A machine-automation brand sells amplifiers and motors under its own name and has the motors built under contract. Its customers, builders of conveyors, feeders and small machine tools, need a 1.3 kW AC servo motor for axes driven directly or by belt. It must turn smoothly at low speed, report its position as soon as it has power, and keep doing so when the belt or coupling pushes on the shaft. Coolant splashes it. No holding brake is wanted. A service shop must be able to change the encoder.

The motor replaces others on existing machines, so its mounting, shaft end and connectors are fixed. About 12,000 are needed a year.

The maker winds, balances, assembles and tests motors. Its suppliers cover machining, presswork, sheet metal, forging, sintering, extrusion, every usual kind of casting, plastics, rubber, springs, gears, coatings, harnesses and electronics.

| Subject | Target or limit |
|---|---|
| Output | 8.34 N m at 1500 rpm; 23.3 N m peak; 3000 rpm maximum |
| Amplifier | 400 V class; 5.4 A rated, 14 A peak |
| Load at shaft tip | 686 N radial, 343 N axial |
| Bearing life | 20,000 h at 1500 rpm under both loads |
| Rotor inertia | 14 to 22 kg cm² |
| Position | 1,048,576 counts a turn, absolute within the turn; 5 V serial |
| Body behind mounting face | 170 mm at most |
| Height above axis, capped connector included | 130 mm at most |
| Mass | 8 kg at most |
| Protection | IP67, except at the shaft |
| Heat | 40 °C ambient; winding insulation class F |
| Mounting (given) | 130 mm square; pilot 110 h7 x 6; four 9 mm holes on 145 mm |
| Shaft end (given) | 22 h6 x 40, tip 58 mm from the face; 6 mm key; M5 thread |
| Connectors (given) | power MS3102 18-10P; encoder ten-pin, 21 mm flange |

## Design

### What the numbers ask for

Rated torque at 1500 rpm is 8.34 x 157 = 1.3 kW. Peak torque is 2.8 times that, so the magnetic circuit is sized for the peak and the copper for the rated point.

The belt load acts at the tip, 70.5 mm ahead of the middle of the front bearing. With the bearings 80.5 mm apart, the front one carries 686 x 151 / 80.5 = 1290 N and the rear one 600 N. Thrust of 343 N can come from either side.

### Fitting the torque into 170 mm

The 130 mm flange leaves room for a stator of 120 mm. I give it an 82 mm bore and a 50 mm stack. Peak torque then means a shear at the bore of 23.3 / (2π x 0.041² x 0.05) = 44 kPa, which calls for strong magnets on the rotor surface and a small gap.

| Choice | Taken | Alternative | Why it loses |
|---|---|---|---|
| Rotor | 80 mm over the magnets, 50 mm stack | 60 mm, for less inertia | Torque goes with D²L: the stack grows to 89 mm and the body to 192 mm |
| Winding | one coil on each of 12 teeth | coils spread over several slots | Overlapping ends stand out about 25 mm, not 12; the body reaches about 179 mm |
| Housing | extruded barrel between two cast ends | barrel cast in one with an end | 1° of draft over 62.5 mm takes 1.1 mm from a 4.5 mm wall |
| Encoder | own spindle and bearings | code disc on the motor shaft | Thrust moves the shaft up to 0.33 mm; the reading gap is 0.3 mm |

### Torque within 14 A

Eight poles face twelve teeth. Each coil has 67 turns of 0.75 mm wire, and four in series make a phase. With about 0.93 T in the gap when hot, the flux linkage is 268 x 0.866 x 0.966 x (2 x 0.93 x 0.041 x 0.05 / 4) = 0.214 Wb. That gives 1.81 N m per ampere, so rated torque takes 4.6 A. Peak would take 12.9 A in unsaturated iron; with saturation I estimate 13.6 A. This is the tightest margin in the motor.

A phase comes to about 1.6 ohm cold and 2.2 ohm hot, so the rated copper loss is 3 x 4.6² x 2.2 = 140 W.

Cogging repeats every 15° (24 times a turn). The magnets therefore stand in two rows, offset by half of that, 7.5°. The rotor sheet carries its poles 3.75° off its tab, so the same sheet turned over serves the second row.

At 3000 rpm a 20 g magnet pulls outward with 0.02 x 0.0375 x 314² = 74 N. It is bonded, and each row is banded with glass tape. The gap over the tape is 0.7 mm.

### Holding a steel stator in aluminium

The stator is shrunk in by 0.09 mm. Aluminium outgrows steel, so the grip is gone after 0.09 / (120 x 11×10⁻⁶) = 68 K, near 88 °C. A film of heat-conducting epoxy therefore carries torque and heat; peak torque loads it with only 0.02 N/mm². Two bonded dowels clock the stack, and a lip on the flange stands 0.7 mm in front of it as a stop.

The shrunk-in stack also opens the seats at both ends of the frame by about 0.05 mm. I bore them to 122.92 and 118.92 mm for spigots of 122.96 and 118.96 mm, which leaves 0.01 mm of play.

### Bearings and shaft

A sealed 6206 in the flange takes thrust both ways: a collar and a circlip hold its inner ring, a shoulder and a screwed plate its outer ring. With both loads, and the 130 N of the spring at the other bearing, its equivalent load is 0.56 x 1290 + 1.8 x 473 = 1.57 kN, and (19.5 / 1.57)³ million turns at 1500 rpm is about 21,000 h. A sealed 6204 floats in the rear bracket against a 130 N wave spring, since shaft and housing differ by about 0.07 mm when hot.

The shaft's nominal stress is highest at the step behind its 22 mm end: 686 x 40 / 1045 = 26 MPa in bending, with 11 MPa in torsion at peak, or 32 MPa together. Four times that, for notches, is 130 MPa; C45 endures about 250 MPa in fatigue.

### Keeping thrust out of the encoder

An Oldham coupling drives the encoder spindle. Its slider has 1.0 mm of end float. The shaft takes up to 0.33 mm of that and the scatter of the lengths 0.31 mm (root sum of squares). Sprung prongs on the slider take up the play in the slots.

The glass disc has tracks of 1024, 1023 and 992 lines. Their phases give the angle within the turn at once, and 1024 lines x 1024 steps make the 1,048,576 counts. The posts that carry the board are faced with the bearing seat, because they set the reading gap.

### How each piece is made

| Piece | Material | Process, and what it asks |
|---|---|---|
| Front flange | A356 | gravity die casting, for its thick plate; 1.4 mm stock on turned faces |
| Frame | 6063-T6 | extruded, sawn, bored; constant section |
| Rear bracket, encoder cover, encoder base | A380 | pressure die casting; draft, even walls, 0.6 mm stock; slides for the connector openings |
| Stator and rotor sheets | M400-50A | stamped 0.5 mm, bonded |
| Slot liner | polyester laminate | creased and cut from the reel |
| Slot wedge | PPSU | extruded, cut to length |
| Tooth insulator, coupling disc | PPS-GF40 | injection moulded |
| Shaft | C45 | turned, milled, ground between centres |
| Balance ring | brass C360 | turned, later drilled for balance |
| Bearing retainer | DC01 | stamped, plated |
| Coupling hubs | 7075-T6 | turned, slotted, hard anodised |
| Encoder spindle | stainless 303 | turned |
| Connection and encoder boards | FR4 | four layers |

Bearings, seals, springs, magnets, code disc, LED, sensor, screws and connectors are bought. At 12,000 motors a year, 12,000 of each casting and 1.2 million of each sheet suit these tools; the suppliers have still to confirm their rates.

### Leads

A ring-shaped board on the rear insulators joins the coils in star. It closes round the bearing hub and keeps the leads off the rotor. Three 1.5 mm² leads run from a keyed plug through a clip to the power connector. Earth has its own screw on a bare seat in the bracket. The encoder harness has a spare turn, so the cover can be held aside while it is plugged in.

### Assembly and service

1. Wind, connect, tape and varnish the stator; set it in the heated frame.
2. Shrink core and balance ring on the shaft; bond, band and magnetise the magnets; balance.
3. Fit the rotor in the flange, then both into the stator.
4. Hold the bracket 40 mm off, plug in the phases, and screw it on.
5. Couple and screw on the encoder, plug in its harness, lock the rotor with direct current and store the zero angle.
6. Close the cover.

The encoder comes out after four cover screws, a plug and three screws of its own. A new one needs step 5 again, so the service shop needs a direct-current supply and a means of writing to the encoder's memory.

### Check against the brief

| Target | Verdict |
|---|---|
| Rated torque at 5.4 A | to be tested; 4.6 A worked out |
| Peak torque at 14 A | to be tested; 13.6 A estimated; end leakage must be added before release, and the stack lengthened if that passes 14 A |
| 3000 rpm on 400 V | to be tested; about 350 V between lines when cold |
| Shaft loads | met: 130 MPa with notches, against about 250 MPa; the bearing plate's three M3 screws carry 343 / 3 = 114 N each, against over 2 kN |
| Bearing life | to be tested: fatigue allows about 21,000 h, but grease life in a hot motor is unproven and must be worked out at bearing temperature |
| Inertia | met: about 17 kg cm², within 14 to 22 (core 9.1, magnets 4.5, ring 2.4, shaft 1.1) |
| Position | resolution met; under full thrust open until the coupling has more float; accuracy when hot to be tested |
| Smooth running | to be tested |
| Body length | met: 153 mm of 170 |
| Height above axis | met: 104 mm, 116 mm with the cap, of 130 |
| Mass | met: 7.1 kg of 8 |
| IP67 | to be tested; O-rings at three spigots, gaskets at both connectors, and a lip seal against coolant at the shaft |
| 40 °C, class F | to be tested; the phase connector is rated 150 °C and the encoder sensor 110 °C, with the case near 100 °C; the NBR seals end at about 100 °C and must become FKM unless they prove cooler |
| Mounting, shaft end, connectors | met as given: pilot 109.98 x 6 mm, 9 mm holes on 145 mm, shaft end 21.99 x 40 mm, both connectors as named |
| Encoder change | access met with seven screws and a plug; storing the zero is open until the buyer says whether its amplifier can write it, or a tool is specified |

Three weak spots remain. If all nine lengths round the coupling sat at their limits they would add up to 0.91 mm, and with thrust to 1.24 mm, which is more than the float. This stays open: each hub and the shaft stub in it must become 0.15 mm shorter, with the slot as deep as now, to give 1.3 mm. The frame seats rely on how far the stator opens them, so the first frames are gauged with stators in. The flange has thick feet behind thinner rims, so the die has chills there and the first castings are cut open.

design.py (build123d, millimetres) builds the pieces and their assembly, and ends with product, the parts list, where each made piece names the folder of its shop programs. Its other words: bodies: what moves as one, the first standing still; joins: how the copies of a body hold; joints: a tree, each at 0 in the pose drawn; loose: taken away before the rest moves; flexible: thin and springy; cables: drawn only; order: each copy with the way it comes from, and how far; show: about six seconds of the product at work; stands: false if it is held, hung or bolted down; mounted: what a wall, door or bench holds; in_place: wound, tied or threaded where it sits; yearly: how many are made in a year; spec: the ratings, loads, sizes and flows of such a product; drives: what moves each axis; tools: tool points with their payload; tolerances: datums, sizes and fits that matter, by piece. Part 1 of 3:

FILE: design.py
"""AC servo motor: 1.3 kW, 400 V, 1500 rpm, 130 mm flange, with a 20-bit serial encoder."""

import math
from functools import cache

from build123d import *

# Pieces are drawn with z along the shaft and y up. Names that end in _Z are stations from the mounting face.

STOCK, POURED_STOCK = 0.6, 1.4  # on the machined faces of pressure and of gravity die castings
DRAFT, CORE_DRAFT = 1, 2.5
LEAD, BLEND_R = 0.5, 0.8  # lead-in chamfers; inside corners of castings
PITCH = {2.5: 0.45, 3: 0.5, 4: 0.7, 5: 0.8}
FLIP = Rot(180, 0, 0)
CLEAR = {2.5: 2.9, 3: 3.4, 4: 4.5, 5: 5.5}

# Front flange: 130 mm servo flange, pilot 110 h7, four 9 mm holes on a 145 mm circle
WIDTH, CORNER_R, PLATE_Z = 130, 22.5, -12
PILOT_D, PILOT_Z = 109.98, 6
MOUNT_CIRCLE, MOUNT_D = 145, 9
JIG_ANGLE, JIG_D, JIG_DEPTH = 37, 4.5, 1.5
RIM_R, NOSE_R, POCKET_Z = 49.5, 33, -2.5
SPOKES, SPOKE_ANGLE, SPOKE_W, SPOKE_Z, SPOKE_BLEND_R = 3, 30, 11, 2, 2.5
NOTCH_W, NOTCH_Z, NOTCH_DRAFT = 12, -7, 4
EDGE_BREAK = 0.4  # round the mounting face, its notches and its holes
GATE_TRIM = 0.25  # milled off the lower edge with the gate
CHILL_D, CHILL_X = 16, 57  # chills in the die, over the solid feet of the rails; their marks are turned away
WEB_Z, FRONT_HUB_R, FRONT_ROOM_R = -6.5, 35.5, 58
RIB_W, FRONT_RIB_Z = 3, -9.5
SEAL_D, SEAL_W, SEAL_Z = 45, 7, -1.5
THROAT_D, RELIEF_D, RELIEF_Z = 42, 55, -3.8
STOP_R, STOP_GAP = 59.7, 0.7  # a lip on the spigot is the front stop of the stator and its dowels; it clears a stack that is one sheet over length

# Frame
FRAME_FRONT_Z, FRAME_REAR_Z = -18.5, -81
BARREL_R = 64.5
RAIL_IN, RAIL_OUT, RAIL_ROOT_R = 27, 38.5, 1.5
FLUTE_W, FLUTE_DEPTH, FLUTE_PITCH = 3.2, 2, 4.9
TIE_X, TIE_Y, TIE_LENGTH, TIE_THREAD = 58.5, -34, 25, 15  # M5 screws, set in a pinwheel
FRONT_SEAT_D, STATOR_D, REAR_SEAT_D = 123, 120, 119
DOWEL_D, DOWEL_L, DOWEL_HOLE, DOWEL_DEPTH, DOWEL_NOTCH = 2, 12, 2.05, 12.2, 2.05  # two bonded dowels clock the stator
SPIGOT_L, SPIGOT_PLAY = 5, 0.04
SEAT_UNDERSIZE = 0.08  # the shrunk-in stator opens both seats of the frame by 0.05, which leaves their spigots 0.01 of play
CORD, GROOVE_W, GROOVE_DEPTH, GROOVE_FROM = 1.5, 2, 1.15, 1.5  # O-rings

# Rear bracket
BRACKET_PLATE_Z, LUG_Z, BRACKET_Z, PAD_Z = -85.5, -92, -114, -117
BRACKET_R, APRON_END = 60.5, 22
FIN_R, FIN_PITCH, FIN_FIRST, FIN_COUNT, FIN_TIP, FIN_ROOT = 64, 6, -24, 11, 1.8, 3.2
TOWER_W, TOWER_Z, TOWER_TOP, TOWER_CORNER_R = 35, -99, 82.5, 1.5
TOWER_ROOM, TOWER_POST_R, TOWER_FOOT, TOWER_HEEL = 29.5, 3.5, 53, 55
BRACKET_PARTING_Z = TOWER_Z + TOWER_W / 2 - TOWER_CORNER_R  # the die parts in the plate
REAR_ROOM_R, REAR_FLOOR_Z, REAR_RIB_Z, PAD_FLOOR_Z = 56.5, -110.5, -105, -113.5
REAR_HUB_R, REAR_HUB_Z, REAR_THROAT_D, REAR_THROAT_Z = 28, -85.5, 38, -106
PAD_R, EAR_R, COVER_SCREW_R = 41, 5, 44
EARTH_X, EARTH_Y, EARTH_Z, BOSS_R = 4.5, 37, -102.5, 4.9  # the earth seat is faced and stays bare
CLAMP_R, CLAMP_ANGLE, CLAMP_REACH, CLAMP_BORE, CLAMP_T = 38, 120, 8.5, 5.2, 0.8  # a P-clip holds the three phase leads

# Encoder cover
COVER_R, COVER_Z, COVER_EDGE_R = 37.5, -153, 2
COVER_WALL, COVER_SEAT_D, COVER_FLANGE_Z = 2.7, 72, -121
TURRET_W, TURRET_X, TURRET_Z, TURRET_TOP, TURRET_BORE = 21, 15, -141, 41.5, 14

# Shaft: end 22 h6 x 40 with a 6 x 6 parallel key (ISO 773) and an M5 thread
TIP_Z, END_D, SHOULDER_Z, NECK_D = 58, 21.99, 18, 28
KEY_W, KEY_L, KEY_Z, KEYWAY_W, KEYWAY_DEPTH, KEYWAY_Z = 6, 25, 32, 5.97, 3.5, 29  # keyway P9
END_THREAD, CENTRE_R = 12, 3.3
KEY_ANGLE = 50
JOURNAL_Z, CLIP_D, CLIP_T, COLLAR_D, CORE_SEAT_D, STEP_D = -0.5, 28.6, 1.5, 39, 35, 26
STUB_D, STUB_Z, STUB_L, STUB_CENTRE_R = 7, -100.5, 5.3, 1.7  # the shaft is ground between the centres in its tip and its stub
UNDERCUT_W, UNDERCUT_DEPTH = 1.5, 0.2  # lets the square-edged rotor sheets seat on the collar, and the wheel run out
CORE_KEYWAY_DEPTH = 2  # in line with the key, for the tabs of the rotor sheets
BEARING_GRIP, HUB_GRIP, SHRINK, STACK_SHRINK, SHOULDER_R = 0.01, 0.04, 0.05, 0.09, 0.5

# Bearings: bore, outside, width, outside of the inner ring
FRONT_BEARING, REAR_BEARING, SMALL_BEARING = (30, 62, 16, 41), (20, 47, 14, 28.6), (8, 16, 5, 10.6)
FRONT_BEARING_Z, REAR_BEARING_Z, SMALL_BEARING_Z = -4.5, -86, -119.5
RETAINER_Z = FRONT_BEARING_Z - FRONT_BEARING[2]
HUB_FACE_Z = RETAINER_Z + 0.15  # the outer ring stands proud, so that the retainer clamps it
RETAINER_D, RETAINER_T, RETAINER_SCREW_R = 81, 2, 35.5
WAVE_H, WAVE_BITE = 2, 0.15  # fitted height of both wave springs, and how far they are drawn into what they press
REAR_WAVE, SMALL_WAVE = (39.6, 46.2, 0.46, 4), (12.6, 15.6, 0.2, 3)  # bore, outside, strip, waves
WAVE_Z = REAR_BEARING_Z - REAR_BEARING[2] - WAVE_H

# Stator: a coil on each tooth, four in series a phase, in star
TEETH, TURNS, SHEETS, SHEET_T = 12, 67, 100, 0.5
STACK_L = SHEETS * SHEET_T
STACK_FRONT_Z = -25.5
STACK_REAR_Z = STACK_FRONT_Z - STACK_L
BORE_R, SHOE_BACK, SLOT_BOTTOM, TOOTH_W, SLOT_MOUTH, SLOT_CORNER_R = 41, 42.5, 53, 10, 3, 0.5
LINER_T, LINER_L = 0.25, STACK_L + 6  # the liner laps 3 over each insulator
WEDGE_T, WEDGE_WEB, WEDGE_L = 0.5, 0.8, LINER_L + 6
WIRE_D, NEEDLE_LANE = 0.75, 2.4  # the needle passes between the coils; the wire, 0.83 over its enamel, fills 61% of a coil
COIL_FROM, COIL_TO = SHOE_BACK + LINER_T + WEDGE_T, SLOT_BOTTOM - LINER_T - 0.1
SADDLE_H, SADDLE_R, CHEEK_H, CHEEK_R, CHEEK_W, CHEEK_NOTCH = 4.5, 1.5, 14, 55.6, 25, 14
PIN_D, PIN_L, PIN_X, PIN_Y, PIN_DEPTH, PIN_HOLE, WRAP_H = 1, 9.5, 53.9, 3, 5, 1.4, 2 * WIRE_D  # terminal pins, on which the coil ends are wrapped
PIN_FLOOR, PIN_PLAY = CHEEK_H - 2, 0.08  # the pins are set in epoxy, since a press fit would crack the PPS
BOARD_T, RING_IN_R = 1.6, REAR_HUB_R + 1.5  # the connection board closes round the bearing hub, and so shuts the leads off from the rotor
RING_Z = STACK_REAR_Z - CHEEK_H
TAPE_W, TAPE_T, TAPE_GLUE = 19, 0.2, 0.05  # round the rear coil ends, pins and board
POWER_HEADER, POWER_PITCH, POWER_HEADER_R, POWER_HEADER_ANGLE = (11, 20.5, 9.5), 6, 41.5, 255  # depth, width and height
HEADER_PIN_D, HEADER_PIN_X, HEADER_PIN_HOLE = 1.4, 2.5, 1.7
PHASE_STARTS = {"U": 9, "V": 10, "W": 11}  # the tooth that each lead feeds

# Rotor: 8 poles in two rows of crowned magnets, offset against cogging
POLES, ROW_OFFSET = 8, 7.5
CORE_D, MAGNET_T, MAGNET_ARC, CROWN_R, BAND_T, BOND = 71, 4.5, 42, 24, 0.3, 0.02
MAGNET_L = STACK_L / 2
POLE_RIB_H, POLE_RIB_ARC, TAB_W, TAB_H = 0.8, 2.7, 5.9, 1.5
BALANCE_D, BALANCE_BORE, BALANCE_T = 80, 34.96, 8  # brass grows more than the shaft, so the ring is shrunk on tighter than the sheets
MAGNET_ROOM = 0.7  # both faces of the ring are set back beside the magnets, so that the rear row still fits when its sheets stack one short

# Oldham coupling and encoder
HUB_D, HUB_L, HUB_BOSS_D, HUB_BOSS_L = 19.6, 8.5, 10.4, 2
TONGUE_W, TONGUE_H, TONGUE_PLAY, SLIDER_D, SLIDER_T, SLIDER_GAP = 4, 3, 0.24, 7, 1, 0.5  # the gap under each tongue keeps the shaft's thrust off the encoder
FORK_W, FORK_ROOT, PRONG_PAD_R, PRONG_PAD_X, PRONG_GRIP = 1, 3.5, 0.7, 8.5, 0.09  # each prong springs 0.045 against its flank, with about 9 N
BASE_D, BASE_Z, BASE_PILOT_D, BASE_PILOT_L, BASE_RECESS_D, BASE_RECESS_Z = 64, -121.5, 46, 3, 40, -118.3
BASE_HUB_D, BASE_LIP_D, BASE_SCREW_R = 22, 13, 28
BASE_ANGLES, POST_ANGLES = (0, 120, 230), (60, 180, 290)  # uneven, so that base and board each fit one way only
BASE_HUB_Z = SMALL_BEARING_Z - 2 * SMALL_BEARING[2] - WAVE_H
TABLE_D, TABLE_Z, TABLE_T, DISC_D, DISC_BORE, DISC_T = 21.6, -134, 1.5, 39, 12, 1
DISC_PLAY = 0.1  # room in which the disc is centred on its tracks before the glue is cured
TRACK_R, READ_GAP, SENSOR_W, SENSOR_H = 17.5, 0.3, 5, 0.9  # the chrome side of the disc faces the sensor
POST_D, POST_R, POST_Z = 6, 24.5, TABLE_Z - DISC_T - READ_GAP - SENSOR_H
LAMP_Z, LAMP_SEAT_D, LAMP_SEAT_DEPTH, LAMP_HOLE_D, LAMP_PITCH = -126, 5.6, 1.5, 4.5, 2.54
WIRE_HOLE_R, WIRE_HOLE_ANGLE, LAMP_PAD_R, LAMP_PAD_HOLE = 16, -35, 24, 0.8
ENCODER_BOARD_R, ENCODER_NOTCH_R, BOARD_HOLE = 28.5, 4, 2.7
ENCODER_HEADER, HEADER_X, HEADER_Y, HEADER_PITCH, PLUG_GRIP = (9.4, 14, 6.4), -17, -7, 2, 4  # a plug stands PLUG_GRIP out of its header

# Receptacles: power MS3102 18-10P with a 1-1/8-18 UNEF barrel; encoder ten-pin
GASKET_T, GASKET_SET = 1, 0.8
POWER_FLANGE, POWER_HOLES, POWER_PLATE, POWER_BARREL_D, POWER_BARREL_H, POWER_TAIL_D, POWER_TAIL_L = 34.9, 27, 2.5, 28.6, 18.5, 25, 6
CONTACT_PITCH, CONTACT_D, CUP_D, CUP_L = 9, 2.4, 3.6, 6
SIGNAL_HOLES, SIGNAL_PLATE, SIGNAL_BARREL_D, SIGNAL_BARREL_H, SIGNAL_TAIL_D, SIGNAL_TAIL_L = 15, 2.2, 14.5, 7.5, 12, 7
SIGNAL_PINS = [(x, y) for y, row in ((-2.4, (-2.2, 0, 2.2)), (0, (-3.3, -1.1, 1.1, 3.3)), (2.4, (-2.2, 0, 2.2))) for x in row]
SIGNAL_CUP_L = 3
POWER_Y, SIGNAL_Y = TOWER_TOP + GASKET_SET, TURRET_TOP + GASKET_SET
LOCK_WASHERS = {2.5: (2.6, 5.1, 0.6), 3: (3.1, 6.2, 0.8), 4: (4.1, 7.6, 0.9), 5: (5.1, 9.2, 1.2)}  # DIN 127: bore, outside, thickness
PLAIN_WASHER = (3.2, 6, 0.5)  # ISO 7092

# Labels: across, along the shaft, station of the middle
RATING_PLATE, SIDE_LABEL, LABEL_T = (22, 37, -50.5), (45, 31, -50.5), 0.15


def polar(r, angle):
    return r * math.cos(math.radians(angle)), r * math.sin(math.radians(angle))


def turned(point, angle):
    c, s = polar(1, angle)
    return point[0] * c - point[1] * s, point[0] * s + point[1] * c


def circle_of(r, count, start=0):
    return [polar(r, start + 360 * k / count) for k in range(count)]


def square_of(pitch, x=0, y=0):
    return [(x + i * pitch / 2, y + j * pitch / 2) for i, j in ((1, 1), (-1, 1), (-1, -1), (1, -1))]


def lean(depth, angle=CORE_DRAFT):
    """How far a drafted wall leans over that depth."""
    return abs(depth) * math.tan(math.radians(angle))


TIE_HOLES = [turned((TIE_X, TIE_Y), 90 * k) for k in range(4)]
MOUNT_HOLES = circle_of(MOUNT_CIRCLE / 2, 4, 45)
JIG_HOLES = circle_of(MOUNT_CIRCLE / 2, 4, JIG_ANGLE)
DOWEL_HOLES = [polar(STATOR_D / 2, a) for a in (30, 120)]
RETAINER_HOLES = circle_of(RETAINER_SCREW_R, 3, 30)
COVER_HOLES = circle_of(COVER_SCREW_R, 4, 45)
BASE_HOLES = [polar(BASE_SCREW_R, a) for a in BASE_ANGLES]
POST_HOLES = [polar(POST_R, a) for a in POST_ANGLES]
EARTH_HOLE, CLAMP_HOLE = (EARTH_X, EARTH_Y), polar(CLAMP_R, CLAMP_ANGLE)
TOWER_HOLES = square_of(POWER_HOLES, 0, TOWER_Z)
TURRET_HOLES = square_of(SIGNAL_HOLES, TURRET_X, TURRET_Z)
TOOTH_ANGLES = [360 * k / TEETH for k in range(TEETH)]
RIB_ANGLES = [ROW_OFFSET / 2 + 360 * (k + 0.5) / POLES for k in range(POLES)]
PIN_PLACES = [(PIN_X, -PIN_Y), (PIN_X, PIN_Y)]
TERMINALS = [turned(p, a) for a in TOOTH_ANGLES for p in PIN_PLACES]
LEAD_RADII = {phase: POWER_HEADER_R + k * POWER_PITCH for phase, k in zip(PHASE_STARTS, (1, 0, -1))}
LEAD_PADS = {phase: polar(r, POWER_HEADER_ANGLE) for phase, r in LEAD_RADII.items()}
LAMP_HOLE, WIRE_HOLE = (TRACK_R, 0), polar(WIRE_HOLE_R, WIRE_HOLE_ANGLE)
LAMP_PADS = [polar(LAMP_PAD_R, WIRE_HOLE_ANGLE + a) for a in (3, -3)]

# Tapped holes: thread, its depth, depth of the tap drill
TIE_TAP = (5, TIE_THREAD, TIE_THREAD + 3)
END_TAP = (5, END_THREAD, END_THREAD + 3)
RETAINER_TAP, COVER_TAP, EARTH_TAP, BASE_TAP = (3, 7.5, 9.5), (4, 7.5, 9.5), (4, 8.5, 10.5), (3, 7, 9)
TOWER_TAP, TURRET_TAP, POST_TAP = (3, 9, 11), (2.5, 6.5, 9), (2.5, 6, 8)


def spigot(d, root_z, way):
    """A spigot's contour (r, z) from its tip to its root, without the O-ring groove."""
    r, tip = (d - SPIGOT_PLAY) / 2, root_z + way * SPIGOT_L
    return [(r - LEAD, tip), (r, tip - way * LEAD), (r, root_z)]


# Turned contours (r, z), each in the order in which the tool runs along it
FLANGE_PILOT = [(PILOT_D / 2 - LEAD, PILOT_Z), (PILOT_D / 2, PILOT_Z - LEAD), (PILOT_D / 2, 0), (84, 0)]
FLANGE_SEAL_BORE = [(SEAL_D / 2 + LEAD, PILOT_Z), (SEAL_D / 2, PILOT_Z - 1), (SEAL_D / 2, SEAL_Z), (THROAT_D / 2, SEAL_Z)]
STOP_Z = STACK_FRONT_Z + STOP_GAP
FLANGE_SPIGOT = [(FRONT_ROOM_R - 1, STOP_Z), (STOP_R - 0.3, STOP_Z), (STOP_R, STOP_Z + 0.3), (STOP_R, FRAME_FRONT_Z - SPIGOT_L), *spigot(FRONT_SEAT_D, FRAME_FRONT_Z, -1), (77, FRAME_FRONT_Z)]
FRONT_SEAT_R = (FRONT_BEARING[1] + BEARING_GRIP) / 2
FLANGE_SEAT = [(41, HUB_FACE_Z), (FRONT_SEAT_R + LEAD, HUB_FACE_Z), (FRONT_SEAT_R, HUB_FACE_Z + LEAD), (FRONT_SEAT_R, FRONT_BEARING_Z),
               (RELIEF_D / 2, FRONT_BEARING_Z), (RELIEF_D / 2, RELIEF_Z), (THROAT_D / 2, RELIEF_Z), (THROAT_D / 2, SEAL_Z + 0.5)]
FRAME_FRONT_R, FRAME_REAR_R = (FRONT_SEAT_D - SEAT_UNDERSIZE) / 2, (REAR_SEAT_D - SEAT_UNDERSIZE) / 2
FRAME_BORE = [(FRAME_FRONT_R + LEAD, FRAME_FRONT_Z), (FRAME_FRONT_R, FRAME_FRONT_Z - 1), (FRAME_FRONT_R, FRAME_FRONT_Z - SPIGOT_L - 1),
              (STATOR_D / 2 + LEAD, FRAME_FRONT_Z - SPIGOT_L - 1), (STATOR_D / 2, STACK_FRONT_Z), (STATOR_D / 2, STACK_REAR_Z), (FRAME_REAR_R, STACK_REAR_Z),
              (FRAME_REAR_R, FRAME_REAR_Z + 1), (FRAME_REAR_R + LEAD, FRAME_REAR_Z)]
BRACKET_SPIGOT = [(REAR_ROOM_R - 1, FRAME_REAR_Z + SPIGOT_L), *spigot(REAR_SEAT_D, FRAME_REAR_Z, 1), (77, FRAME_REAR_Z)]
REAR_SEAT_R = REAR_BEARING[1] / 2 + BEARING_GRIP
BRACKET_SEAT = [(REAR_SEAT_R + LEAD, REAR_HUB_Z), (REAR_SEAT_R, REAR_HUB_Z - LEAD), (REAR_SEAT_R, WAVE_Z), (REAR_THROAT_D / 2, WAVE_Z), (REAR_THROAT_D / 2, REAR_THROAT_Z - 0.5)]
PAD_ROOM_R = COVER_SEAT_D / 2 - 3.3
BRACKET_PAD = [(PAD_ROOM_R - 1, PAD_Z - SPIGOT_L), *spigot(COVER_SEAT_D, PAD_Z, -1), (COVER_SCREW_R + EAR_R + 1, PAD_Z)]
BRACKET_REGISTER = [(PAD_ROOM_R, PAD_Z - SPIGOT_L), (PAD_ROOM_R, PAD_Z), (BASE_PILOT_D / 2 + LEAD, PAD_Z), (BASE_PILOT_D / 2, PAD_Z + LEAD),
                    (BASE_PILOT_D / 2, PAD_Z + BASE_PILOT_L + 1), (BASE_PILOT_D / 2 - 1, PAD_Z + BASE_PILOT_L + 2)]
COVER_SEAT = [(COVER_SEAT_D / 2 + LEAD, PAD_Z), (COVER_SEAT_D / 2, PAD_Z - 1), (COVER_SEAT_D / 2, PAD_Z - SPIGOT_L - 0.5), (COVER_SEAT_D / 2 - 1, PAD_Z - SPIGOT_L - 1.5)]
BASE_PILOT_R = (BASE_PILOT_D - SPIGOT_PLAY) / 2
BASE_PILOT = [(BASE_PILOT_R - LEAD, PAD_Z + BASE_PILOT_L), (BASE_PILOT_R, PAD_Z + BASE_PILOT_L - LEAD), (BASE_PILOT_R, PAD_Z), (BASE_D / 2 + 1, PAD_Z)]
SMALL_SEAT_R = SMALL_BEARING[1] / 2 + BEARING_GRIP
BASE_SEAT = [(SMALL_SEAT_R + 0.3, BASE_HUB_Z), (SMALL_SEAT_R, BASE_HUB_Z + 0.3), (SMALL_SEAT_R, SMALL_BEARING_Z), (BASE_LIP_D / 2, SMALL_BEARING_Z), (BASE_LIP_D / 2, BASE_RECESS_Z + 0.5)]
FRONT_JOURNAL_R, REAR_JOURNAL_R = (FRONT_BEARING[0] + BEARING_GRIP) / 2, (REAR_BEARING[0] + BEARING_GRIP) / 2
CORE_SEAT_R, STUB_R, BALANCE_Z = (CORE_SEAT_D + SHRINK) / 2, (STUB_D + HUB_GRIP) / 2, STACK_REAR_Z - BALANCE_T
UNDERCUT_R, UNDERCUT_Z = CORE_SEAT_R - UNDERCUT_DEPTH, STACK_FRONT_Z - UNDERCUT_W
SHAFT_FRONT = [(END_D / 2 - LEAD, TIP_Z), (END_D / 2, TIP_Z - LEAD), (END_D / 2, SHOULDER_Z, 1), (NECK_D / 2 - LEAD, SHOULDER_Z), (NECK_D / 2, SHOULDER_Z - 1.2),
               (NECK_D / 2, JOURNAL_Z), (FRONT_JOURNAL_R - 0.3, JOURNAL_Z), (FRONT_JOURNAL_R, JOURNAL_Z - 0.3), (FRONT_JOURNAL_R, RETAINER_Z, SHOULDER_R),
               (COLLAR_D / 2 - LEAD, RETAINER_Z), (COLLAR_D / 2, RETAINER_Z - LEAD), (COLLAR_D / 2, STACK_FRONT_Z)]
SHAFT_REAR = [(STUB_R - LEAD, STUB_Z - STUB_L), (STUB_R, STUB_Z - STUB_L + LEAD), (STUB_R, STUB_Z, SHOULDER_R), (REAR_JOURNAL_R - LEAD, STUB_Z), (REAR_JOURNAL_R, STUB_Z + LEAD),
              (REAR_JOURNAL_R, REAR_BEARING_Z, SHOULDER_R), (STEP_D / 2, REAR_BEARING_Z), (STEP_D / 2, BALANCE_Z - 1, SHOULDER_R), (CORE_SEAT_R - LEAD, BALANCE_Z - 1), (CORE_SEAT_R, BALANCE_Z),
              (CORE_SEAT_R, STACK_FRONT_Z), (COLLAR_D / 2, STACK_FRONT_Z)]
BALANCE_LAND_R = CORE_D / 2 - SHOULDER_R
BALANCE_RIM = [(BALANCE_LAND_R, 0), (BALANCE_LAND_R, MAGNET_ROOM, SHOULDER_R), (BALANCE_D / 2 - LEAD, MAGNET_ROOM), (BALANCE_D / 2, MAGNET_ROOM + LEAD)]
SPINDLE_TIP_Z, SPINDLE_R = SMALL_BEARING_Z + STUB_L, (SMALL_BEARING[0] - BOND) / 2
SPINDLE_FRONT = [(STUB_R - LEAD, SPINDLE_TIP_Z), (STUB_R, SPINDLE_TIP_Z - LEAD), (STUB_R, SMALL_BEARING_Z), (SPINDLE_R, SMALL_BEARING_Z - LEAD), (SPINDLE_R, BASE_HUB_Z),
                 (HUB_BOSS_D / 2, BASE_HUB_Z), (HUB_BOSS_D / 2, TABLE_Z + TABLE_T), (TABLE_D / 2, TABLE_Z + TABLE_T), (TABLE_D / 2, TABLE_Z)]
DISC_PILOT_R = (DISC_BORE - DISC_PLAY) / 2
SPINDLE_REAR = [(DISC_PILOT_R - 0.3, TABLE_Z - DISC_T - 0.3), (DISC_PILOT_R, TABLE_Z - DISC_T), (DISC_PILOT_R, TABLE_Z), (TABLE_D / 2, TABLE_Z)]


def section(points):
    """A half section through the axis from corners (r, z) or (r, z, radius)."""
    with BuildSketch() as sketch:
        with BuildLine():
            Polyline(*[p[:2] for p in points], close=True)
        make_face()
        for r, z, radius in (p for p in points if len(p) == 3):
            fillet(sketch.vertices().sort_by_distance((r, z, 0))[0], radius)
    return Plane.XZ * sketch.sketch


def outside_cut(contour, way):
    """What the lathe takes off outside a contour that is approached from the side way."""
    z = contour[0][1] + 2 * way
    return section([(contour[0][0], z), *contour, (contour[-1][0], z)])


def inside_cut(contour, way):
    """What the lathe takes out of a bore that is approached from the side way."""
    z = contour[0][1] + 2 * way
    return section([(0, z), (contour[0][0], z), *contour, (0, contour[-1][1])])


def o_ring_groove(d, root_z, way):
    near, far, r = root_z + way * GROOVE_FROM, root_z + way * (GROOVE_FROM + GROOVE_W), d / 2 - GROOVE_DEPTH
    return section([(r, near), (d / 2 + 1, near), (d / 2 + 1, far), (r, far)])


def drilled(d, depth):
    """A blind hole below z = 0 that ends in the drill's point."""
    with BuildPart(mode=Mode.PRIVATE) as hole:
        revolve(section([(0, 0), (d / 2, 0), (d / 2, -depth), (0, -depth - 0.3 * d)]), Axis.Z)
    return hole.part


def tapped(size, thread, depth):
    """A tapped hole below z = 0: the thread at its major diameter, then the tap drill."""
    r = (size - PITCH[size]) / 2
    with BuildPart(mode=Mode.PRIVATE) as hole:
        revolve(section([(0, 0), (size / 2, 0), (size / 2, -thread), (r, -thread), (r, -depth), (0, -depth - 0.6 * r)]), Axis.Z)
    return hole.part


def station(z, angle=0):
    return Location((0, 0, z), (0, 0, angle))


def from_front(points, z):
    return [Location((x, y, z)) for x, y in points]


def from_rear(points, z):
    return [Location((x, y, z), (180, 0, 0)) for x, y in points]


def from_top(points, y):
    return [Location((x, y, z), (-90, 0, 0)) for x, z in points]


def level(y):
    """A plane across the top of the motor: its x is the piece's x, its y the piece's -z."""
    return Plane((0, y, 0), x_dir=(1, 0, 0), z_dir=(0, 1, 0))


def rails_outline(apron=False):
    """The barrel with its eight rails; the apron is the flat web beside the lugs of the rear bracket."""
    with BuildSketch() as outline:
        Circle(BARREL_R - 0.1 * apron)
        with PolarLocations(0, 4):
            with Locations(*[(WIDTH / 2, side * (RAIL_IN + RAIL_OUT) / 2) for side in (1, -1)]):
                Rectangle(20, RAIL_OUT - RAIL_IN, align=(Align.MAX, Align.CENTER))
        for angle in (0, 180, 270) if apron else ():
            with Locations(Location(turned((WIDTH / 2, APRON_END), angle), angle)):
                Rectangle(10, APRON_END + RAIL_IN + 1, align=(Align.MAX, Align.MAX))
        roots = [v for v in outline.vertices() if math.hypot(v.X, v.Y) < BARREL_R + 0.01 and min(abs(v.X), abs(v.Y)) > APRON_END - 1]
        fillet(roots, RAIL_ROOT_R)
        fillet([v for v in outline.vertices() if max(abs(v.X), abs(v.Y)) > WIDTH / 2 - 0.01], 0.6)
    return outline.sketch


def frame_profile():
    with BuildSketch() as profile:
        add(rails_outline())
        flutes = [(WIDTH / 2, side * (RAIL_IN + RAIL_OUT) / 2 + k * FLUTE_PITCH / 2) for side in (1, -1) for k in (1, -1)]
        with PolarLocations(0, 4):
            with Locations(*flutes):
                RectangleRounded(2 * FLUTE_DEPTH, FLUTE_W, 1, mode=Mode.SUBTRACT)
        fillet([v for v in profile.vertices() if max(abs(v.X), abs(v.Y)) > WIDTH / 2 - 0.01 and RAIL_IN + 1 < min(abs(v.X), abs(v.Y)) < RAIL_OUT - 1], 0.5)
    return profile.sketch


def make_frame():
    with BuildPart() as frame:
        extrude(Plane.XY.offset(FRAME_REAR_Z) * frame_profile(), FRAME_FRONT_Z - FRAME_REAR_Z)
        revolve(inside_cut(FRAME_BORE, 1), Axis.Z, mode=Mode.SUBTRACT)
        dowel_hole, hole = drilled(DOWEL_HOLE, DOWEL_DEPTH + 2), tapped(*TIE_TAP)
        with Locations(*from_front(DOWEL_HOLES, STACK_FRONT_Z + 2)):
            add(dowel_hole, mode=Mode.SUBTRACT)
        with Locations(*from_front(TIE_HOLES, FRAME_FRONT_Z), *from_rear(TIE_HOLES, FRAME_REAR_Z)):
            add(hole, mode=Mode.SUBTRACT)
    return frame.part


def pilot_pocket():
    """The room in the pilot: a ring with three spokes, blended all round."""
    slope, spoke_h = lean(PILOT_Z - POCKET_Z, 4), SPOKE_Z - POCKET_Z
    with BuildPart(mode=Mode.PRIVATE) as pocket:
        revolve(section([(NOSE_R, PILOT_Z), (RIM_R, PILOT_Z), (RIM_R - slope, POCKET_Z), (NOSE_R + slope, POCKET_Z)]), Axis.Z)
        with BuildSketch(Plane.XY.offset(POCKET_Z)):
            with PolarLocations((NOSE_R + RIM_R) / 2, SPOKES, SPOKE_ANGLE):
                Rectangle(RIM_R - NOSE_R + 4, SPOKE_W + 2 * lean(spoke_h, 4))
        extrude(amount=spoke_h, taper=4, mode=Mode.SUBTRACT)
        fillet(pocket.edges().filter_by(GeomType.LINE).filter_by_position(Axis.Z, SPOKE_Z - 0.01, SPOKE_Z + 0.01), 1.5)
        on_wall = lambda e: abs(math.hypot(e.center().X, e.center().Y) - (NOSE_R + RIM_R) / 2) > 6
        fillet([e for e in pocket.edges() if e.center().Z < POCKET_Z + 0.01 or on_wall(e) and e.bounding_box().max.Z < SPOKE_Z + 0.01], SPOKE_BLEND_R)
    return pocket.part


@cache
def flange_casting():
    """Poured in a gravity die, since the solid plate is too thick for pressure die casting."""
    tip_z, hub_z = STOP_Z - POURED_STOCK, HUB_FACE_Z - POURED_STOCK
    with BuildPart() as casting:
        # Plate, pilot, collar and spigot
        with BuildSketch(Plane.XY.offset(PLATE_Z)):
            RectangleRounded(WIDTH, WIDTH, CORNER_R)
        extrude(amount=POURED_STOCK - PLATE_Z, taper=DRAFT)
        with BuildSketch():
            Circle(PILOT_D / 2 + POURED_STOCK)
        extrude(amount=PILOT_Z, taper=2 * DRAFT)
        extrude(Plane.XY.offset(PLATE_Z) * Rot(180, 0, 0) * rails_outline(), PLATE_Z - FRAME_FRONT_Z + POURED_STOCK, taper=1.5 * DRAFT)
        with BuildSketch(Plane.XY.offset(FRAME_FRONT_Z)):
            Circle(FRONT_SEAT_D / 2 + POURED_STOCK)
        extrude(amount=tip_z - FRAME_FRONT_Z, taper=2 * DRAFT)
        add(pilot_pocket(), mode=Mode.SUBTRACT)
        # Room for the coil ends round the bearing hub, with ribs and screw bosses
        revolve(section([(0, tip_z), (FRONT_ROOM_R, tip_z), (FRONT_ROOM_R - lean(tip_z - WEB_Z), WEB_Z, 2),
                         (FRONT_HUB_R + lean(hub_z - WEB_Z), WEB_Z, 2), (FRONT_HUB_R, hub_z), (0, hub_z)]), Axis.Z, mode=Mode.SUBTRACT)
        with BuildSketch(Plane.XY.offset(WEB_Z + 0.5)):
            with PolarLocations((FRONT_HUB_R + FRONT_ROOM_R) / 2, 6, 30):
                Rectangle(FRONT_ROOM_R - FRONT_HUB_R + 2, RIB_W + 0.5)
        extrude(amount=FRONT_RIB_Z - WEB_Z - 0.5, taper=4)
        with BuildSketch(Plane.XY.offset(WEB_Z + 0.5)):
            with Locations(*RETAINER_HOLES):
                Circle(4.3)
        extrude(amount=hub_z - WEB_Z - 0.5, taper=CORE_DRAFT)
        # Cored bore
        seat, seal, throat = FRONT_SEAT_R - POURED_STOCK, SEAL_D / 2 - POURED_STOCK, THROAT_D / 2 - POURED_STOCK
        revolve(section([(0, hub_z), (seat + 0.3, hub_z), (seat - 0.3, FRONT_BEARING_Z - POURED_STOCK, 1), (throat - 0.3, FRONT_BEARING_Z - POURED_STOCK),
                         (throat, SEAL_Z), (seal, SEAL_Z + 2), (seal + 0.3, PILOT_Z), (0, PILOT_Z)]), Axis.Z, mode=Mode.SUBTRACT)
        # Notches for the screw heads
        with BuildSketch(Plane.XY.offset(POURED_STOCK)):
            with PolarLocations(0, 4):
                with Locations((TIE_X + NOTCH_W / 2, TIE_Y)):
                    SlotCenterToCenter(NOTCH_W, NOTCH_W)
        extrude(amount=NOTCH_Z - POURED_STOCK, taper=NOTCH_DRAFT, mode=Mode.SUBTRACT)
    return casting.part


def make_front_flange():
    with BuildPart() as flange:
        add(flange_casting())
        for cut in (outside_cut(FLANGE_PILOT, 1), inside_cut(FLANGE_SEAL_BORE, 1), outside_cut(FLANGE_SPIGOT, -1), inside_cut(FLANGE_SEAT, -1), o_ring_groove(FRONT_SEAT_D, FRAME_FRONT_Z, -1)):
            revolve(cut, Axis.Z, mode=Mode.SUBTRACT)
        mounting_face = flange.faces().filter_by(Plane.XY).filter_by_position(Axis.Z, -0.01, 0.01)[0]
        chamfer(mounting_face.outer_wire().edges(), EDGE_BREAK)
        with Locations((0, GATE_TRIM - WIDTH / 2, PLATE_Z)):
            Box(WIDTH, 1, -PLATE_Z, align=(Align.CENTER, Align.MAX, Align.MIN), mode=Mode.SUBTRACT)
        with Locations(*MOUNT_HOLES):
            CounterSinkHole(MOUNT_D / 2, MOUNT_D / 2 + EDGE_BREAK, counter_sink_angle=90)
        with Locations(*TIE_HOLES):
            Hole(CLEAR[5] / 2)
        jig_hole, screw_hole = drilled(JIG_D, JIG_DEPTH), tapped(*RETAINER_TAP)
        with Locations(*JIG_HOLES):
            add(jig_hole, mode=Mode.SUBTRACT)
            CounterSinkHole(JIG_D / 2, JIG_D / 2 + EDGE_BREAK, EDGE_BREAK, 90)
        with Locations(*from_rear(RETAINER_HOLES, HUB_FACE_Z)):
            add(screw_hole, mode=Mode.SUBTRACT)
    return flange.part


def fin_section(y, tip_r, thin):
    """One fin on the +x side, wider at its root, with its tip on a circle."""
    tip = math.sqrt(tip_r**2 - y**2)
    root = tip - 9
    with BuildSketch() as fin:
        Polygon((root, y - FIN_ROOT / 2 + thin), (tip, y - FIN_TIP / 2 + thin), (tip, y + FIN_TIP / 2 - thin), (root, y + FIN_ROOT / 2 - thin), align=None)
    return fin.sketch


def bracket_plate():
    """The plate and its four screw lugs, with draft both ways from the parting."""
    outline, draft = rails_outline(apron=True), 1.5 * DRAFT
    with BuildPart(mode=Mode.PRIVATE) as plate:
        extrude(outline, BRACKET_PARTING_Z - BRACKET_PLATE_Z, taper=draft)
        with BuildSketch():
            with PolarLocations(0, 4):
                with Locations((WIDTH / 2, -(RAIL_IN + RAIL_OUT) / 2)):
                    RectangleRounded(22, RAIL_OUT - RAIL_IN, 0.6, align=(Align.MAX, Align.CENTER))
        extrude(amount=BRACKET_PARTING_Z - LUG_Z, taper=draft)
        mirror(about=Plane.XY, mode=Mode.REPLACE)
        extrude(outline, FRAME_REAR_Z + STOCK - BRACKET_PARTING_Z, taper=draft)
    return station(BRACKET_PARTING_Z) * plate.part


def tower_plan():
    """The tower from above: it narrows toward the rear, for draft."""
    half, front, rear = TOWER_W / 2 + 0.3, -TOWER_Z - TOWER_W / 2, -TOWER_Z + TOWER_W / 2
    narrow = half - lean(TOWER_W, DRAFT)
    with BuildSketch() as plan:
        Polygon((-half, front), (half, front), (narrow, rear), (-narrow, rear), align=None)
        fillet(plan.vertices(), TOWER_CORNER_R)
    return plan.sketch


def tower_block():
    """The connector tower. Its heel stands out behind the body, and slopes for draft."""
    with BuildPart(mode=Mode.PRIVATE) as tower:
        extrude(level(TOWER_TOP + STOCK) * tower_plan(), TOWER_HEEL - lean(TOWER_W) - TOWER_TOP - 2 * STOCK)
        split(bisect_by=Plane((0, TOWER_HEEL, TOWER_Z - TOWER_W / 2), z_dir=(0, *polar(1, CORE_DRAFT))))
    return tower.part


def tower_core():
    """The room inside the tower, which a slide forms."""
    with BuildPart(mode=Mode.PRIVATE) as core:
        with BuildSketch(level(TOWER_TOP + STOCK)) as room:
            with Locations((0, -TOWER_Z)):
                Rectangle(TOWER_ROOM, TOWER_ROOM)
                with Locations(*square_of(POWER_HOLES)):
                    Circle(TOWER_POST_R, mode=Mode.SUBTRACT)
            fillet(room.vertices(), 1.5)
        extrude(amount=TOWER_FOOT - TOWER_TOP - STOCK, taper=2 * DRAFT)
    return core.part


def eared_plate(z, thickness):
    """The joint between bracket and cover: a disc with four ears that narrows rearward from z."""
    with BuildPart(mode=Mode.PRIVATE) as plate:
        with BuildSketch() as outline:
            Circle(PAD_R)
            with Locations(*COVER_HOLES):
                Circle(EAR_R)
            fillet([v for v in outline.vertices() if abs(math.hypot(v.X, v.Y) - PAD_R) < 0.01 and abs(v.Y) > 1], 2)
        extrude(amount=thickness, taper=2 * DRAFT)
    return from_rear([(0, 0)], z)[0] * plate.part


def bracket_room():
    """The room inside the bracket, before ribs and bosses."""
    tip_z = FRAME_REAR_Z + SPIGOT_L + STOCK
    return section([(0, tip_z), (REAR_ROOM_R + 0.3, tip_z), (REAR_ROOM_R + 0.3 - lean(tip_z - REAR_FLOOR_Z, 1.8), REAR_FLOOR_Z, 1.5),
                    (PAD_R - 2, REAR_FLOOR_Z, 1), (PAD_R - 3.5, PAD_FLOOR_Z, 1), (REAR_HUB_R + lean(REAR_HUB_Z - PAD_FLOOR_Z), PAD_FLOOR_Z, 1.5), (REAR_HUB_R, REAR_HUB_Z), (0, REAR_HUB_Z)])


@cache
def bracket_casting():
    face_z, pad_z = FRAME_REAR_Z + STOCK, PAD_Z - STOCK
    with BuildPart() as casting:
        # Body, with its cooling fins in a pinwheel
        depth = BRACKET_Z - BRACKET_PLATE_Z
        revolve(section([(0, BRACKET_PLATE_Z), (BRACKET_R, BRACKET_PLATE_Z), (BRACKET_R - lean(depth, DRAFT), BRACKET_Z, 1.5), (0, BRACKET_Z)]), Axis.Z)
        fins = []
        for y in (FIN_FIRST + k * FIN_PITCH for k in range(FIN_COUNT)):
            fin = loft([Plane.XY.offset(BRACKET_PLATE_Z) * fin_section(y, FIN_R, -0.3), Plane.XY.offset(BRACKET_Z + 0.5) * fin_section(y, FIN_R - 1, 0.2)], mode=Mode.PRIVATE)
            fins += [Rot(0, 0, 90 * k) * fin for k in range(4) if k != 1 or abs(y) > TOWER_W / 2 + 2]
        add(fins)
        along = casting.edges().filter_by(GeomType.CIRCLE, reverse=True).filter_by(lambda e: e.length > -depth / 2)
        fillet(along.filter_by(lambda e: abs(math.hypot(e.center().X, e.center().Y) - BRACKET_R + lean(depth / 2, DRAFT)) < 0.15), BLEND_R)
        # Plate with its screw lugs, spigot and connector tower
        add(bracket_plate())
        with BuildSketch(Plane.XY.offset(FRAME_REAR_Z)):
            Circle(REAR_SEAT_D / 2 + STOCK)
        extrude(amount=SPIGOT_L + STOCK, taper=2 * DRAFT)
        add(tower_block())
        # Pad and spigot for the encoder cover
        add(eared_plate(BRACKET_Z, BRACKET_Z - pad_z))
        outer, inner, tip_z = COVER_SEAT_D / 2 + STOCK, PAD_ROOM_R - STOCK, pad_z - SPIGOT_L
        revolve(section([(inner, pad_z), (outer, pad_z), (outer - 0.2, tip_z), (inner + 0.35, tip_z)]), Axis.Z)
        # Inside: bearing hub, ribs, screw bosses, and the bosses for earth and lead clip
        revolve(bracket_room(), Axis.Z, mode=Mode.SUBTRACT)
        floor = Plane.XY.offset(PAD_FLOOR_Z - 0.2)
        with BuildSketch(floor):
            with PolarLocations((REAR_HUB_R + REAR_ROOM_R) / 2, 6):
                Rectangle(REAR_ROOM_R - REAR_HUB_R + 2, RIB_W + 0.5)
        extrude(amount=REAR_RIB_Z - floor.origin.Z, taper=4)
        with BuildSketch(floor):
            with Locations(*COVER_HOLES):
                Circle(4.6)
            with Locations(*BASE_HOLES):
                Circle(3.6)
        extrude(amount=REAR_RIB_Z + 1 - floor.origin.Z, taper=4)
        for place, top in ((EARTH_HOLE, EARTH_Z + STOCK), (CLAMP_HOLE, EARTH_Z)):
            with BuildSketch(floor):
                with Locations(place):
                    Circle(BOSS_R)
            extrude(amount=top - floor.origin.Z, taper=4)
        seat, throat, register = REAR_SEAT_R - STOCK, REAR_THROAT_D / 2 - STOCK, BASE_PILOT_D / 2 - STOCK
        revolve(section([(0, REAR_HUB_Z), (seat + 0.3, REAR_HUB_Z), (seat - 0.3, WAVE_Z + STOCK, 1), (throat, WAVE_Z + STOCK), (throat + 0.3, REAR_THROAT_Z),
                         (register - 0.3, REAR_THROAT_Z, 1.5), (register + 0.3, pad_z), (0, pad_z)]), Axis.Z, mode=Mode.SUBTRACT)
        add(tower_core(), mode=Mode.SUBTRACT)
        # The screw holes are cored, and drilled afterwards
        with BuildSketch(Plane.XY.offset(LUG_Z)):
            with Locations(*TIE_HOLES):
                Circle(CLEAR[5] / 2 - 0.15)
        extrude(amount=face_z - LUG_Z, taper=CORE_DRAFT, mode=Mode.SUBTRACT)
    return casting.part


def make_rear_bracket():
    with BuildPart() as bracket:
        add(bracket_casting())
        for cut in (outside_cut(BRACKET_SPIGOT, 1), inside_cut(BRACKET_SEAT, 1), o_ring_groove(REAR_SEAT_D, FRAME_REAR_Z, 1),
                    outside_cut(BRACKET_PAD, -1), inside_cut(BRACKET_REGISTER, -1), o_ring_groove(COVER_SEAT_D, PAD_Z, -1)):
            revolve(cut, Axis.Z, mode=Mode.SUBTRACT)
        with Locations((0, TOWER_TOP + 1, TOWER_Z)):
            Box(TOWER_W + 4, 2, TOWER_W + 4, mode=Mode.SUBTRACT)
        with Locations(*from_front(TIE_HOLES, FRAME_REAR_Z)):
            Hole(CLEAR[5] / 2)
        with Locations((*EARTH_HOLE, EARTH_Z)):  # spot face, bare of paint
            Cylinder(BOSS_R, 2 * STOCK, align=(Align.CENTER, Align.CENTER, Align.MIN), mode=Mode.SUBTRACT)
        for tap, places in ((COVER_TAP, from_rear(COVER_HOLES, PAD_Z)), (BASE_TAP, from_rear(BASE_HOLES, PAD_Z)),
                            (TOWER_TAP, from_top(TOWER_HOLES, TOWER_TOP)), (EARTH_TAP, from_front([EARTH_HOLE, CLAMP_HOLE], EARTH_Z))):
            hole = tapped(*tap)
            with Locations(*places):
                add(hole, mode=Mode.SUBTRACT)
    return bracket.part


def turret_core():
    with BuildPart(mode=Mode.PRIVATE) as core:
        with BuildSketch(level(TURRET_TOP + STOCK)):
            with Locations((TURRET_X, -TURRET_Z)):
                Circle(TURRET_BORE / 2)
        extrude(amount=-17, taper=CORE_DRAFT)
    return core.part


def cover_room():
    face_z, floor_z, r = PAD_Z + STOCK, COVER_Z + COVER_WALL, COVER_SEAT_D / 2 - STOCK + 0.2
    return section([(0, face_z), (r, face_z), (r - lean(face_z - floor_z, 1.7), floor_z, 1), (0, floor_z)])

@cache
def cover_casting():
    face_z = PAD_Z + STOCK
    with BuildPart() as casting:
        revolve(section([(0, face_z), (COVER_R + lean(face_z - COVER_Z, DRAFT), face_z), (COVER_R, COVER_Z, COVER_EDGE_R), (0, COVER_Z)]), Axis.Z)
        add(eared_plate(face_z, face_z - COVER_FLANGE_Z))
        fillet(casting.edges().filter_by_position(Axis.Z, COVER_FLANGE_Z - 0.01, COVER_FLANGE_Z + 0.01).sort_by(SortBy.LENGTH)[-1], BLEND_R)
        # Turret for the encoder receptacle
        with BuildSketch(level(TURRET_TOP + STOCK)):
            with Locations((TURRET_X, -TURRET_Z)):
                RectangleRounded(TURRET_W, TURRET_W, 2)
        extrude(amount=-16, taper=-1.3 * DRAFT)
        revolve(cover_room(), Axis.Z, mode=Mode.SUBTRACT)
        # A rib inside keeps the two inner screw holes blind
        with BuildSketch(Plane.XY.offset(COVER_Z + 2)):
            with Locations((TURRET_X - SIGNAL_HOLES / 2, COVER_R - 4)):
                Circle(3.3)
        extrude(amount=TURRET_W - 0.5, taper=2 * DRAFT)
        add(turret_core(), mode=Mode.SUBTRACT)
    return casting.part


def make_encoder_cover():
    with BuildPart() as cover:
        add(cover_casting())
        revolve(inside_cut([(COVER_SCREW_R + EAR_R + 1, PAD_Z), *COVER_SEAT], 1), Axis.Z, mode=Mode.SUBTRACT)
        with Locations((TURRET_X, TURRET_TOP + 1, TURRET_Z)):
            Box(TURRET_W + 4, 2, TURRET_W + 4, mode=Mode.SUBTRACT)
        with Locations(*from_front(COVER_HOLES, PAD_Z)):
            Hole(CLEAR[4] / 2)
        hole = tapped(*TURRET_TAP)
        with Locations(*from_top(TURRET_HOLES, TURRET_TOP)):
            add(hole, mode=Mode.SUBTRACT)
    return cover.part


def make_bearing_retainer():
    with BuildPart() as retainer:
        with BuildSketch():
            Circle(RETAINER_D / 2)
            Circle(RELIEF_D / 2, mode=Mode.SUBTRACT)
            with Locations(*RETAINER_HOLES):
                Circle(CLEAR[3] / 2, mode=Mode.SUBTRACT)
        extrude(amount=RETAINER_T)
    return retainer.part


def slot_side(x, gap):
    """The point at x along the first tooth that lies on the side of a gap in the middle of the slot."""
    return x, (x * math.sin(math.pi / TEETH) - gap / 2) / math.cos(math.pi / TEETH)


def other_side(points):
    """The same points on the far side of the slot, in the opposite order."""
    return [turned((x, -y), 360 / TEETH) for x, y in points[::-1]]


def slot_wall(inset=0):
    """The wall of the slot between the first two teeth, from the tip of one shoe round to the other."""
    shoe, flank, bottom = SHOE_BACK + inset, TOOTH_W / 2 + inset, SLOT_BOTTOM - inset
    side = [(shoe, slot_side(SHOE_BACK, SLOT_MOUTH)[1]), (shoe, flank), (bottom, flank)]
    return [*side, slot_side(bottom, 0), *other_side(side)]


def slot_corners():
    mouth = [slot_side(BORE_R - 3, SLOT_MOUTH)]
    return [*mouth, *slot_wall(), *other_side(mouth)]


def make_stator_lamination():
    """One ring, wound by needle through the slot mouths."""
    with BuildSketch() as slot:
        Polygon(*slot_corners()[::-1], align=None)
        fillet([v for v in slot.vertices() if math.hypot(v.X, v.Y) > BORE_R], SLOT_CORNER_R)
    with BuildPart() as lamination:
        with BuildSketch():
            Circle((STATOR_D + STACK_SHRINK) / 2)
            with Locations(*DOWEL_HOLES):
                Circle(DOWEL_NOTCH / 2, mode=Mode.SUBTRACT)
            Circle(BORE_R, mode=Mode.SUBTRACT)
            with PolarLocations(0, TEETH):
                add(slot.sketch, mode=Mode.SUBTRACT)
        extrude(amount=SHEET_T)
    return lamination.part


def make_slot_liner():
    """It lines the whole slot, without a seam, and is open only at the mouth."""
    outer, inner = slot_wall(), slot_wall(LINER_T)
    with BuildPart() as liner:
        with BuildSketch() as channel:
            Polygon(*outer[::-1], *inner, align=None)
            for wall, radius in ((inner, SLOT_CORNER_R - LINER_T), (outer, SLOT_CORNER_R)):
                fillet([channel.vertices().sort_by_distance((*p, 0))[0] for p in wall[1:-1]], radius)
        extrude(amount=LINER_L / 2, both=True)
    return liner.part


def make_slot_wedge():
    """Its wings shut the mouth and lap 4 over each lip of the liner; its web parts the two phases."""
    lip, tip = SHOE_BACK + LINER_T, TOOTH_W / 2 + SLOT_CORNER_R
    side = [(lip, tip), (COIL_FROM, tip), slot_side(COIL_FROM, WEDGE_WEB), slot_side(COIL_TO, WEDGE_WEB)]
    with BuildPart() as wedge:
        with BuildSketch():
            Polygon(slot_side(lip, 0), *side, *other_side(side), align=None)
        extrude(amount=WEDGE_L / 2, both=True)
    return wedge.part


def make_tooth_insulator():
    """It stands on the end of a tooth, located by the ends of two liners: a saddle for the wire between two cheeks, which carry the connection board."""
    with BuildPart() as insulator:
        with BuildSketch(Plane.YZ.offset(SHOE_BACK)) as saddle:
            Rectangle(TOOTH_W, SADDLE_H, align=(Align.CENTER, Align.MIN))
            fillet(saddle.vertices().group_by(Axis.Y)[-1], SADDLE_R)
        extrude(amount=SLOT_BOTTOM - SHOE_BACK)
        with BuildSketch():
            for x, width in ((SHOE_BACK, 2 * slot_wall()[0][1] - 1.5), (COIL_FROM, TOOTH_W)):
                with Locations((x, 0)):
                    Rectangle(5, width, align=(Align.MAX, Align.CENTER))
            for x, width in ((SLOT_BOTTOM, CHEEK_W), (COIL_TO, TOOTH_W)):
                with Locations((x, 0)):
                    Rectangle(5, width, align=(Align.MIN, Align.CENTER))
            Circle(CHEEK_R, mode=Mode.INTERSECT)
            Circle(BORE_R + 0.1, mode=Mode.SUBTRACT)
        extrude(amount=CHEEK_H, taper=0.6)
        with BuildSketch(Plane.XY.offset(SADDLE_H)):
            with Locations(((COIL_FROM + COIL_TO) / 2, 0)):
                RectangleRounded(6, 6, 1)
        extrude(amount=-SADDLE_H, taper=2, mode=Mode.SUBTRACT)
        # A notch in the outer cheek, with holes for two terminal pins
        with Locations((PIN_X, 0, PIN_FLOOR)):
            Box(6, CHEEK_NOTCH, CHEEK_H, align=(Align.CENTER, Align.CENTER, Align.MIN), mode=Mode.SUBTRACT)
        with Locations(*from_front(PIN_PLACES, PIN_FLOOR)):
            Cylinder((PIN_D + PIN_PLAY) / 2, PIN_DEPTH, align=(Align.CENTER, Align.CENTER, Align.MAX), mode=Mode.SUBTRACT)
    return insulator.part


def make_coil():
    """The winding of one tooth as a solid, with its two ends wrapped on the terminal pins."""
    half_w, half_l, r = TOOTH_W / 2 + LINER_T, STACK_L / 2 + SADDLE_H, SADDLE_R
    wrap_z = -STACK_L / 2 - (PIN_FLOOR + CHEEK_H) / 2
    with BuildPart() as coil:
        for x in (COIL_FROM, COIL_TO):
            build = x * math.tan(math.pi / TEETH) - NEEDLE_LANE / 2 - half_w
            with BuildSketch(Plane.YZ.offset(x)):
                RectangleRounded(2 * (half_w + build), 2 * (half_l + build), r + build)
        loft()
        with BuildSketch(Plane.YZ.offset(SHOE_BACK)):
            RectangleRounded(2 * half_w, 2 * half_l, r)
        extrude(amount=SLOT_BOTTOM - SHOE_BACK, mode=Mode.SUBTRACT)
        with BuildSketch(Plane.XY.offset(wrap_z)):
            with Locations(*PIN_PLACES):
                Circle(PIN_D / 2 + WIRE_D)
        extrude(amount=WRAP_H / 2, both=True)
        with Locations(*[Location((x - PIN_D, y, wrap_z), (0, -60, 0)) for x, y in PIN_PLACES]):
            Cylinder(WIRE_D / 2, 4, align=(Align.CENTER, Align.CENTER, Align.MIN))
        with Locations(*from_front(PIN_PLACES, wrap_z)):
            Cylinder((PIN_D + BOND) / 2, 2 * WRAP_H, mode=Mode.SUBTRACT)
    return coil.part


def make_connection_board():
    with BuildPart() as board:
        with BuildSketch():
            Circle(CHEEK_R)
            Circle(RING_IN_R, mode=Mode.SUBTRACT)
            with Locations(*TERMINALS):
                Circle(PIN_HOLE / 2, mode=Mode.SUBTRACT)
            with Locations(*LEAD_PADS.values()):
                Circle(HEADER_PIN_HOLE / 2, mode=Mode.SUBTRACT)
        extrude(amount=BOARD_T)
    return board.part


def make_shaft():
    with BuildPart() as shaft:
        revolve(section([(0, TIP_Z), *SHAFT_FRONT, *SHAFT_REAR[-2::-1], (0, STUB_Z - STUB_L)]), Axis.Z)
        clip_z = FRONT_BEARING_Z + CLIP_T + 0.1
        revolve(section([(CLIP_D / 2, FRONT_BEARING_Z), (16, FRONT_BEARING_Z), (16, clip_z), (CLIP_D / 2, clip_z)]), Axis.Z, mode=Mode.SUBTRACT)
        revolve(section([(UNDERCUT_R, UNDERCUT_Z), (COLLAR_D / 2, UNDERCUT_Z), (COLLAR_D / 2, STACK_FRONT_Z), (UNDERCUT_R, STACK_FRONT_Z)]), Axis.Z, mode=Mode.SUBTRACT)
        with BuildSketch(Plane.YZ.offset(END_D / 2 - KEYWAY_DEPTH)):
            with Locations((0, TIP_Z)):
                SlotOverall(2 * (TIP_Z - KEYWAY_Z), KEYWAY_W, rotation=90)
        extrude(amount=KEYWAY_DEPTH + 1, mode=Mode.SUBTRACT)
        with BuildSketch(Plane.YZ.offset(CORE_SEAT_D / 2 - CORE_KEYWAY_DEPTH)):
            SlotCenterPoint((0, BALANCE_Z), (0, STACK_FRONT_Z), KEYWAY_W)
        extrude(amount=COLLAR_D / 2, mode=Mode.SUBTRACT)
        hole = tapped(*END_TAP)
        with Locations((0, 0, TIP_Z)):
            add(hole, mode=Mode.SUBTRACT)
        for z, r, way in ((TIP_Z, CENTRE_R, -1), (STUB_Z - STUB_L, STUB_CENTRE_R, 1)):
            revolve(section([(0, z), (r, z), (0, z + way * r * math.sqrt(3))]), Axis.Z, mode=Mode.SUBTRACT)
    return shaft.part


def plain_ring(bore, outside, width, edge=0.0):
    with BuildPart(mode=Mode.PRIVATE) as ring:
        with BuildSketch():
            Circle(outside / 2)
            Circle(bore / 2, mode=Mode.SUBTRACT)
        extrude(amount=width)
        if edge:
            chamfer(ring.edges().filter_by(GeomType.CIRCLE), edge)
    return ring.part


def make_rotor_lamination():
    """Ribs space the magnets. The poles stand half the row offset from the tab, so the rear row is the same sheet turned over."""
    with BuildPart() as lamination:
        with BuildSketch():
            with PolarLocations(0, POLES, RIB_ANGLES[0]):
                Polygon((0, 0), *[polar(CORE_D / 2 + POLE_RIB_H, side * POLE_RIB_ARC / 2) for side in (-1, 1)], align=None)
            Circle(CORE_D / 2)
            Circle(CORE_SEAT_D / 2, mode=Mode.SUBTRACT)
            with Locations((CORE_SEAT_D / 2 - TAB_H, 0)):
                Rectangle(2 * TAB_H, TAB_W, align=(Align.MIN, Align.CENTER))
        extrude(amount=SHEET_T / 2, both=True)
    return lamination.part


def make_balance_ring():
    """Its faces are alike, so it goes on either way round."""
    bore, middle = BALANCE_BORE / 2, BALANCE_T / 2
    with BuildPart() as ring:
        revolve(section([(bore, middle), (bore, LEAD), (bore + LEAD, 0), *BALANCE_RIM, (BALANCE_D / 2, middle)]), Axis.Z)
        mirror(about=Plane.XY.offset(middle))
    return ring.part


def make_magnet():
    with BuildPart() as magnet:
        with BuildSketch():
            Polygon((0, 0), polar(50, -MAGNET_ARC / 2), polar(50, MAGNET_ARC / 2), align=None)
            with Locations((CORE_D / 2 + MAGNET_T - CROWN_R, 0)):
                Circle(CROWN_R, mode=Mode.INTERSECT)
            Circle(CORE_D / 2 + BOND, mode=Mode.SUBTRACT)
        extrude(amount=MAGNET_L)
    return magnet.part


def make_magnet_band():
    """Glass tape, drawn tight over the crowns of one row."""
    with BuildSketch() as centres:
        RegularPolygon(CORE_D / 2 + MAGNET_T - CROWN_R, POLES)
    with BuildPart() as band:
        with BuildSketch():
            add(offset(centres.sketch, CROWN_R + BAND_T, mode=Mode.PRIVATE))
            add(offset(centres.sketch, CROWN_R, mode=Mode.PRIVATE), mode=Mode.SUBTRACT)
        extrude(amount=MAGNET_L - 4)
    return band.part


def make_coupling_hub():
    with BuildPart() as hub:
        revolve(section([(STUB_D / 2 + LEAD, 0), (HUB_BOSS_D / 2, 0), (HUB_BOSS_D / 2, HUB_BOSS_L), (HUB_D / 2, HUB_BOSS_L), (HUB_D / 2, HUB_L - 0.3),
                         (HUB_D / 2 - 0.3, HUB_L), (STUB_D / 2, HUB_L), (STUB_D / 2, LEAD)]), Axis.Z)
        with Locations((0, 0, HUB_L)):
            Box(HUB_D + 2, TONGUE_W, 2 * TONGUE_H, mode=Mode.SUBTRACT)
    return hub.part
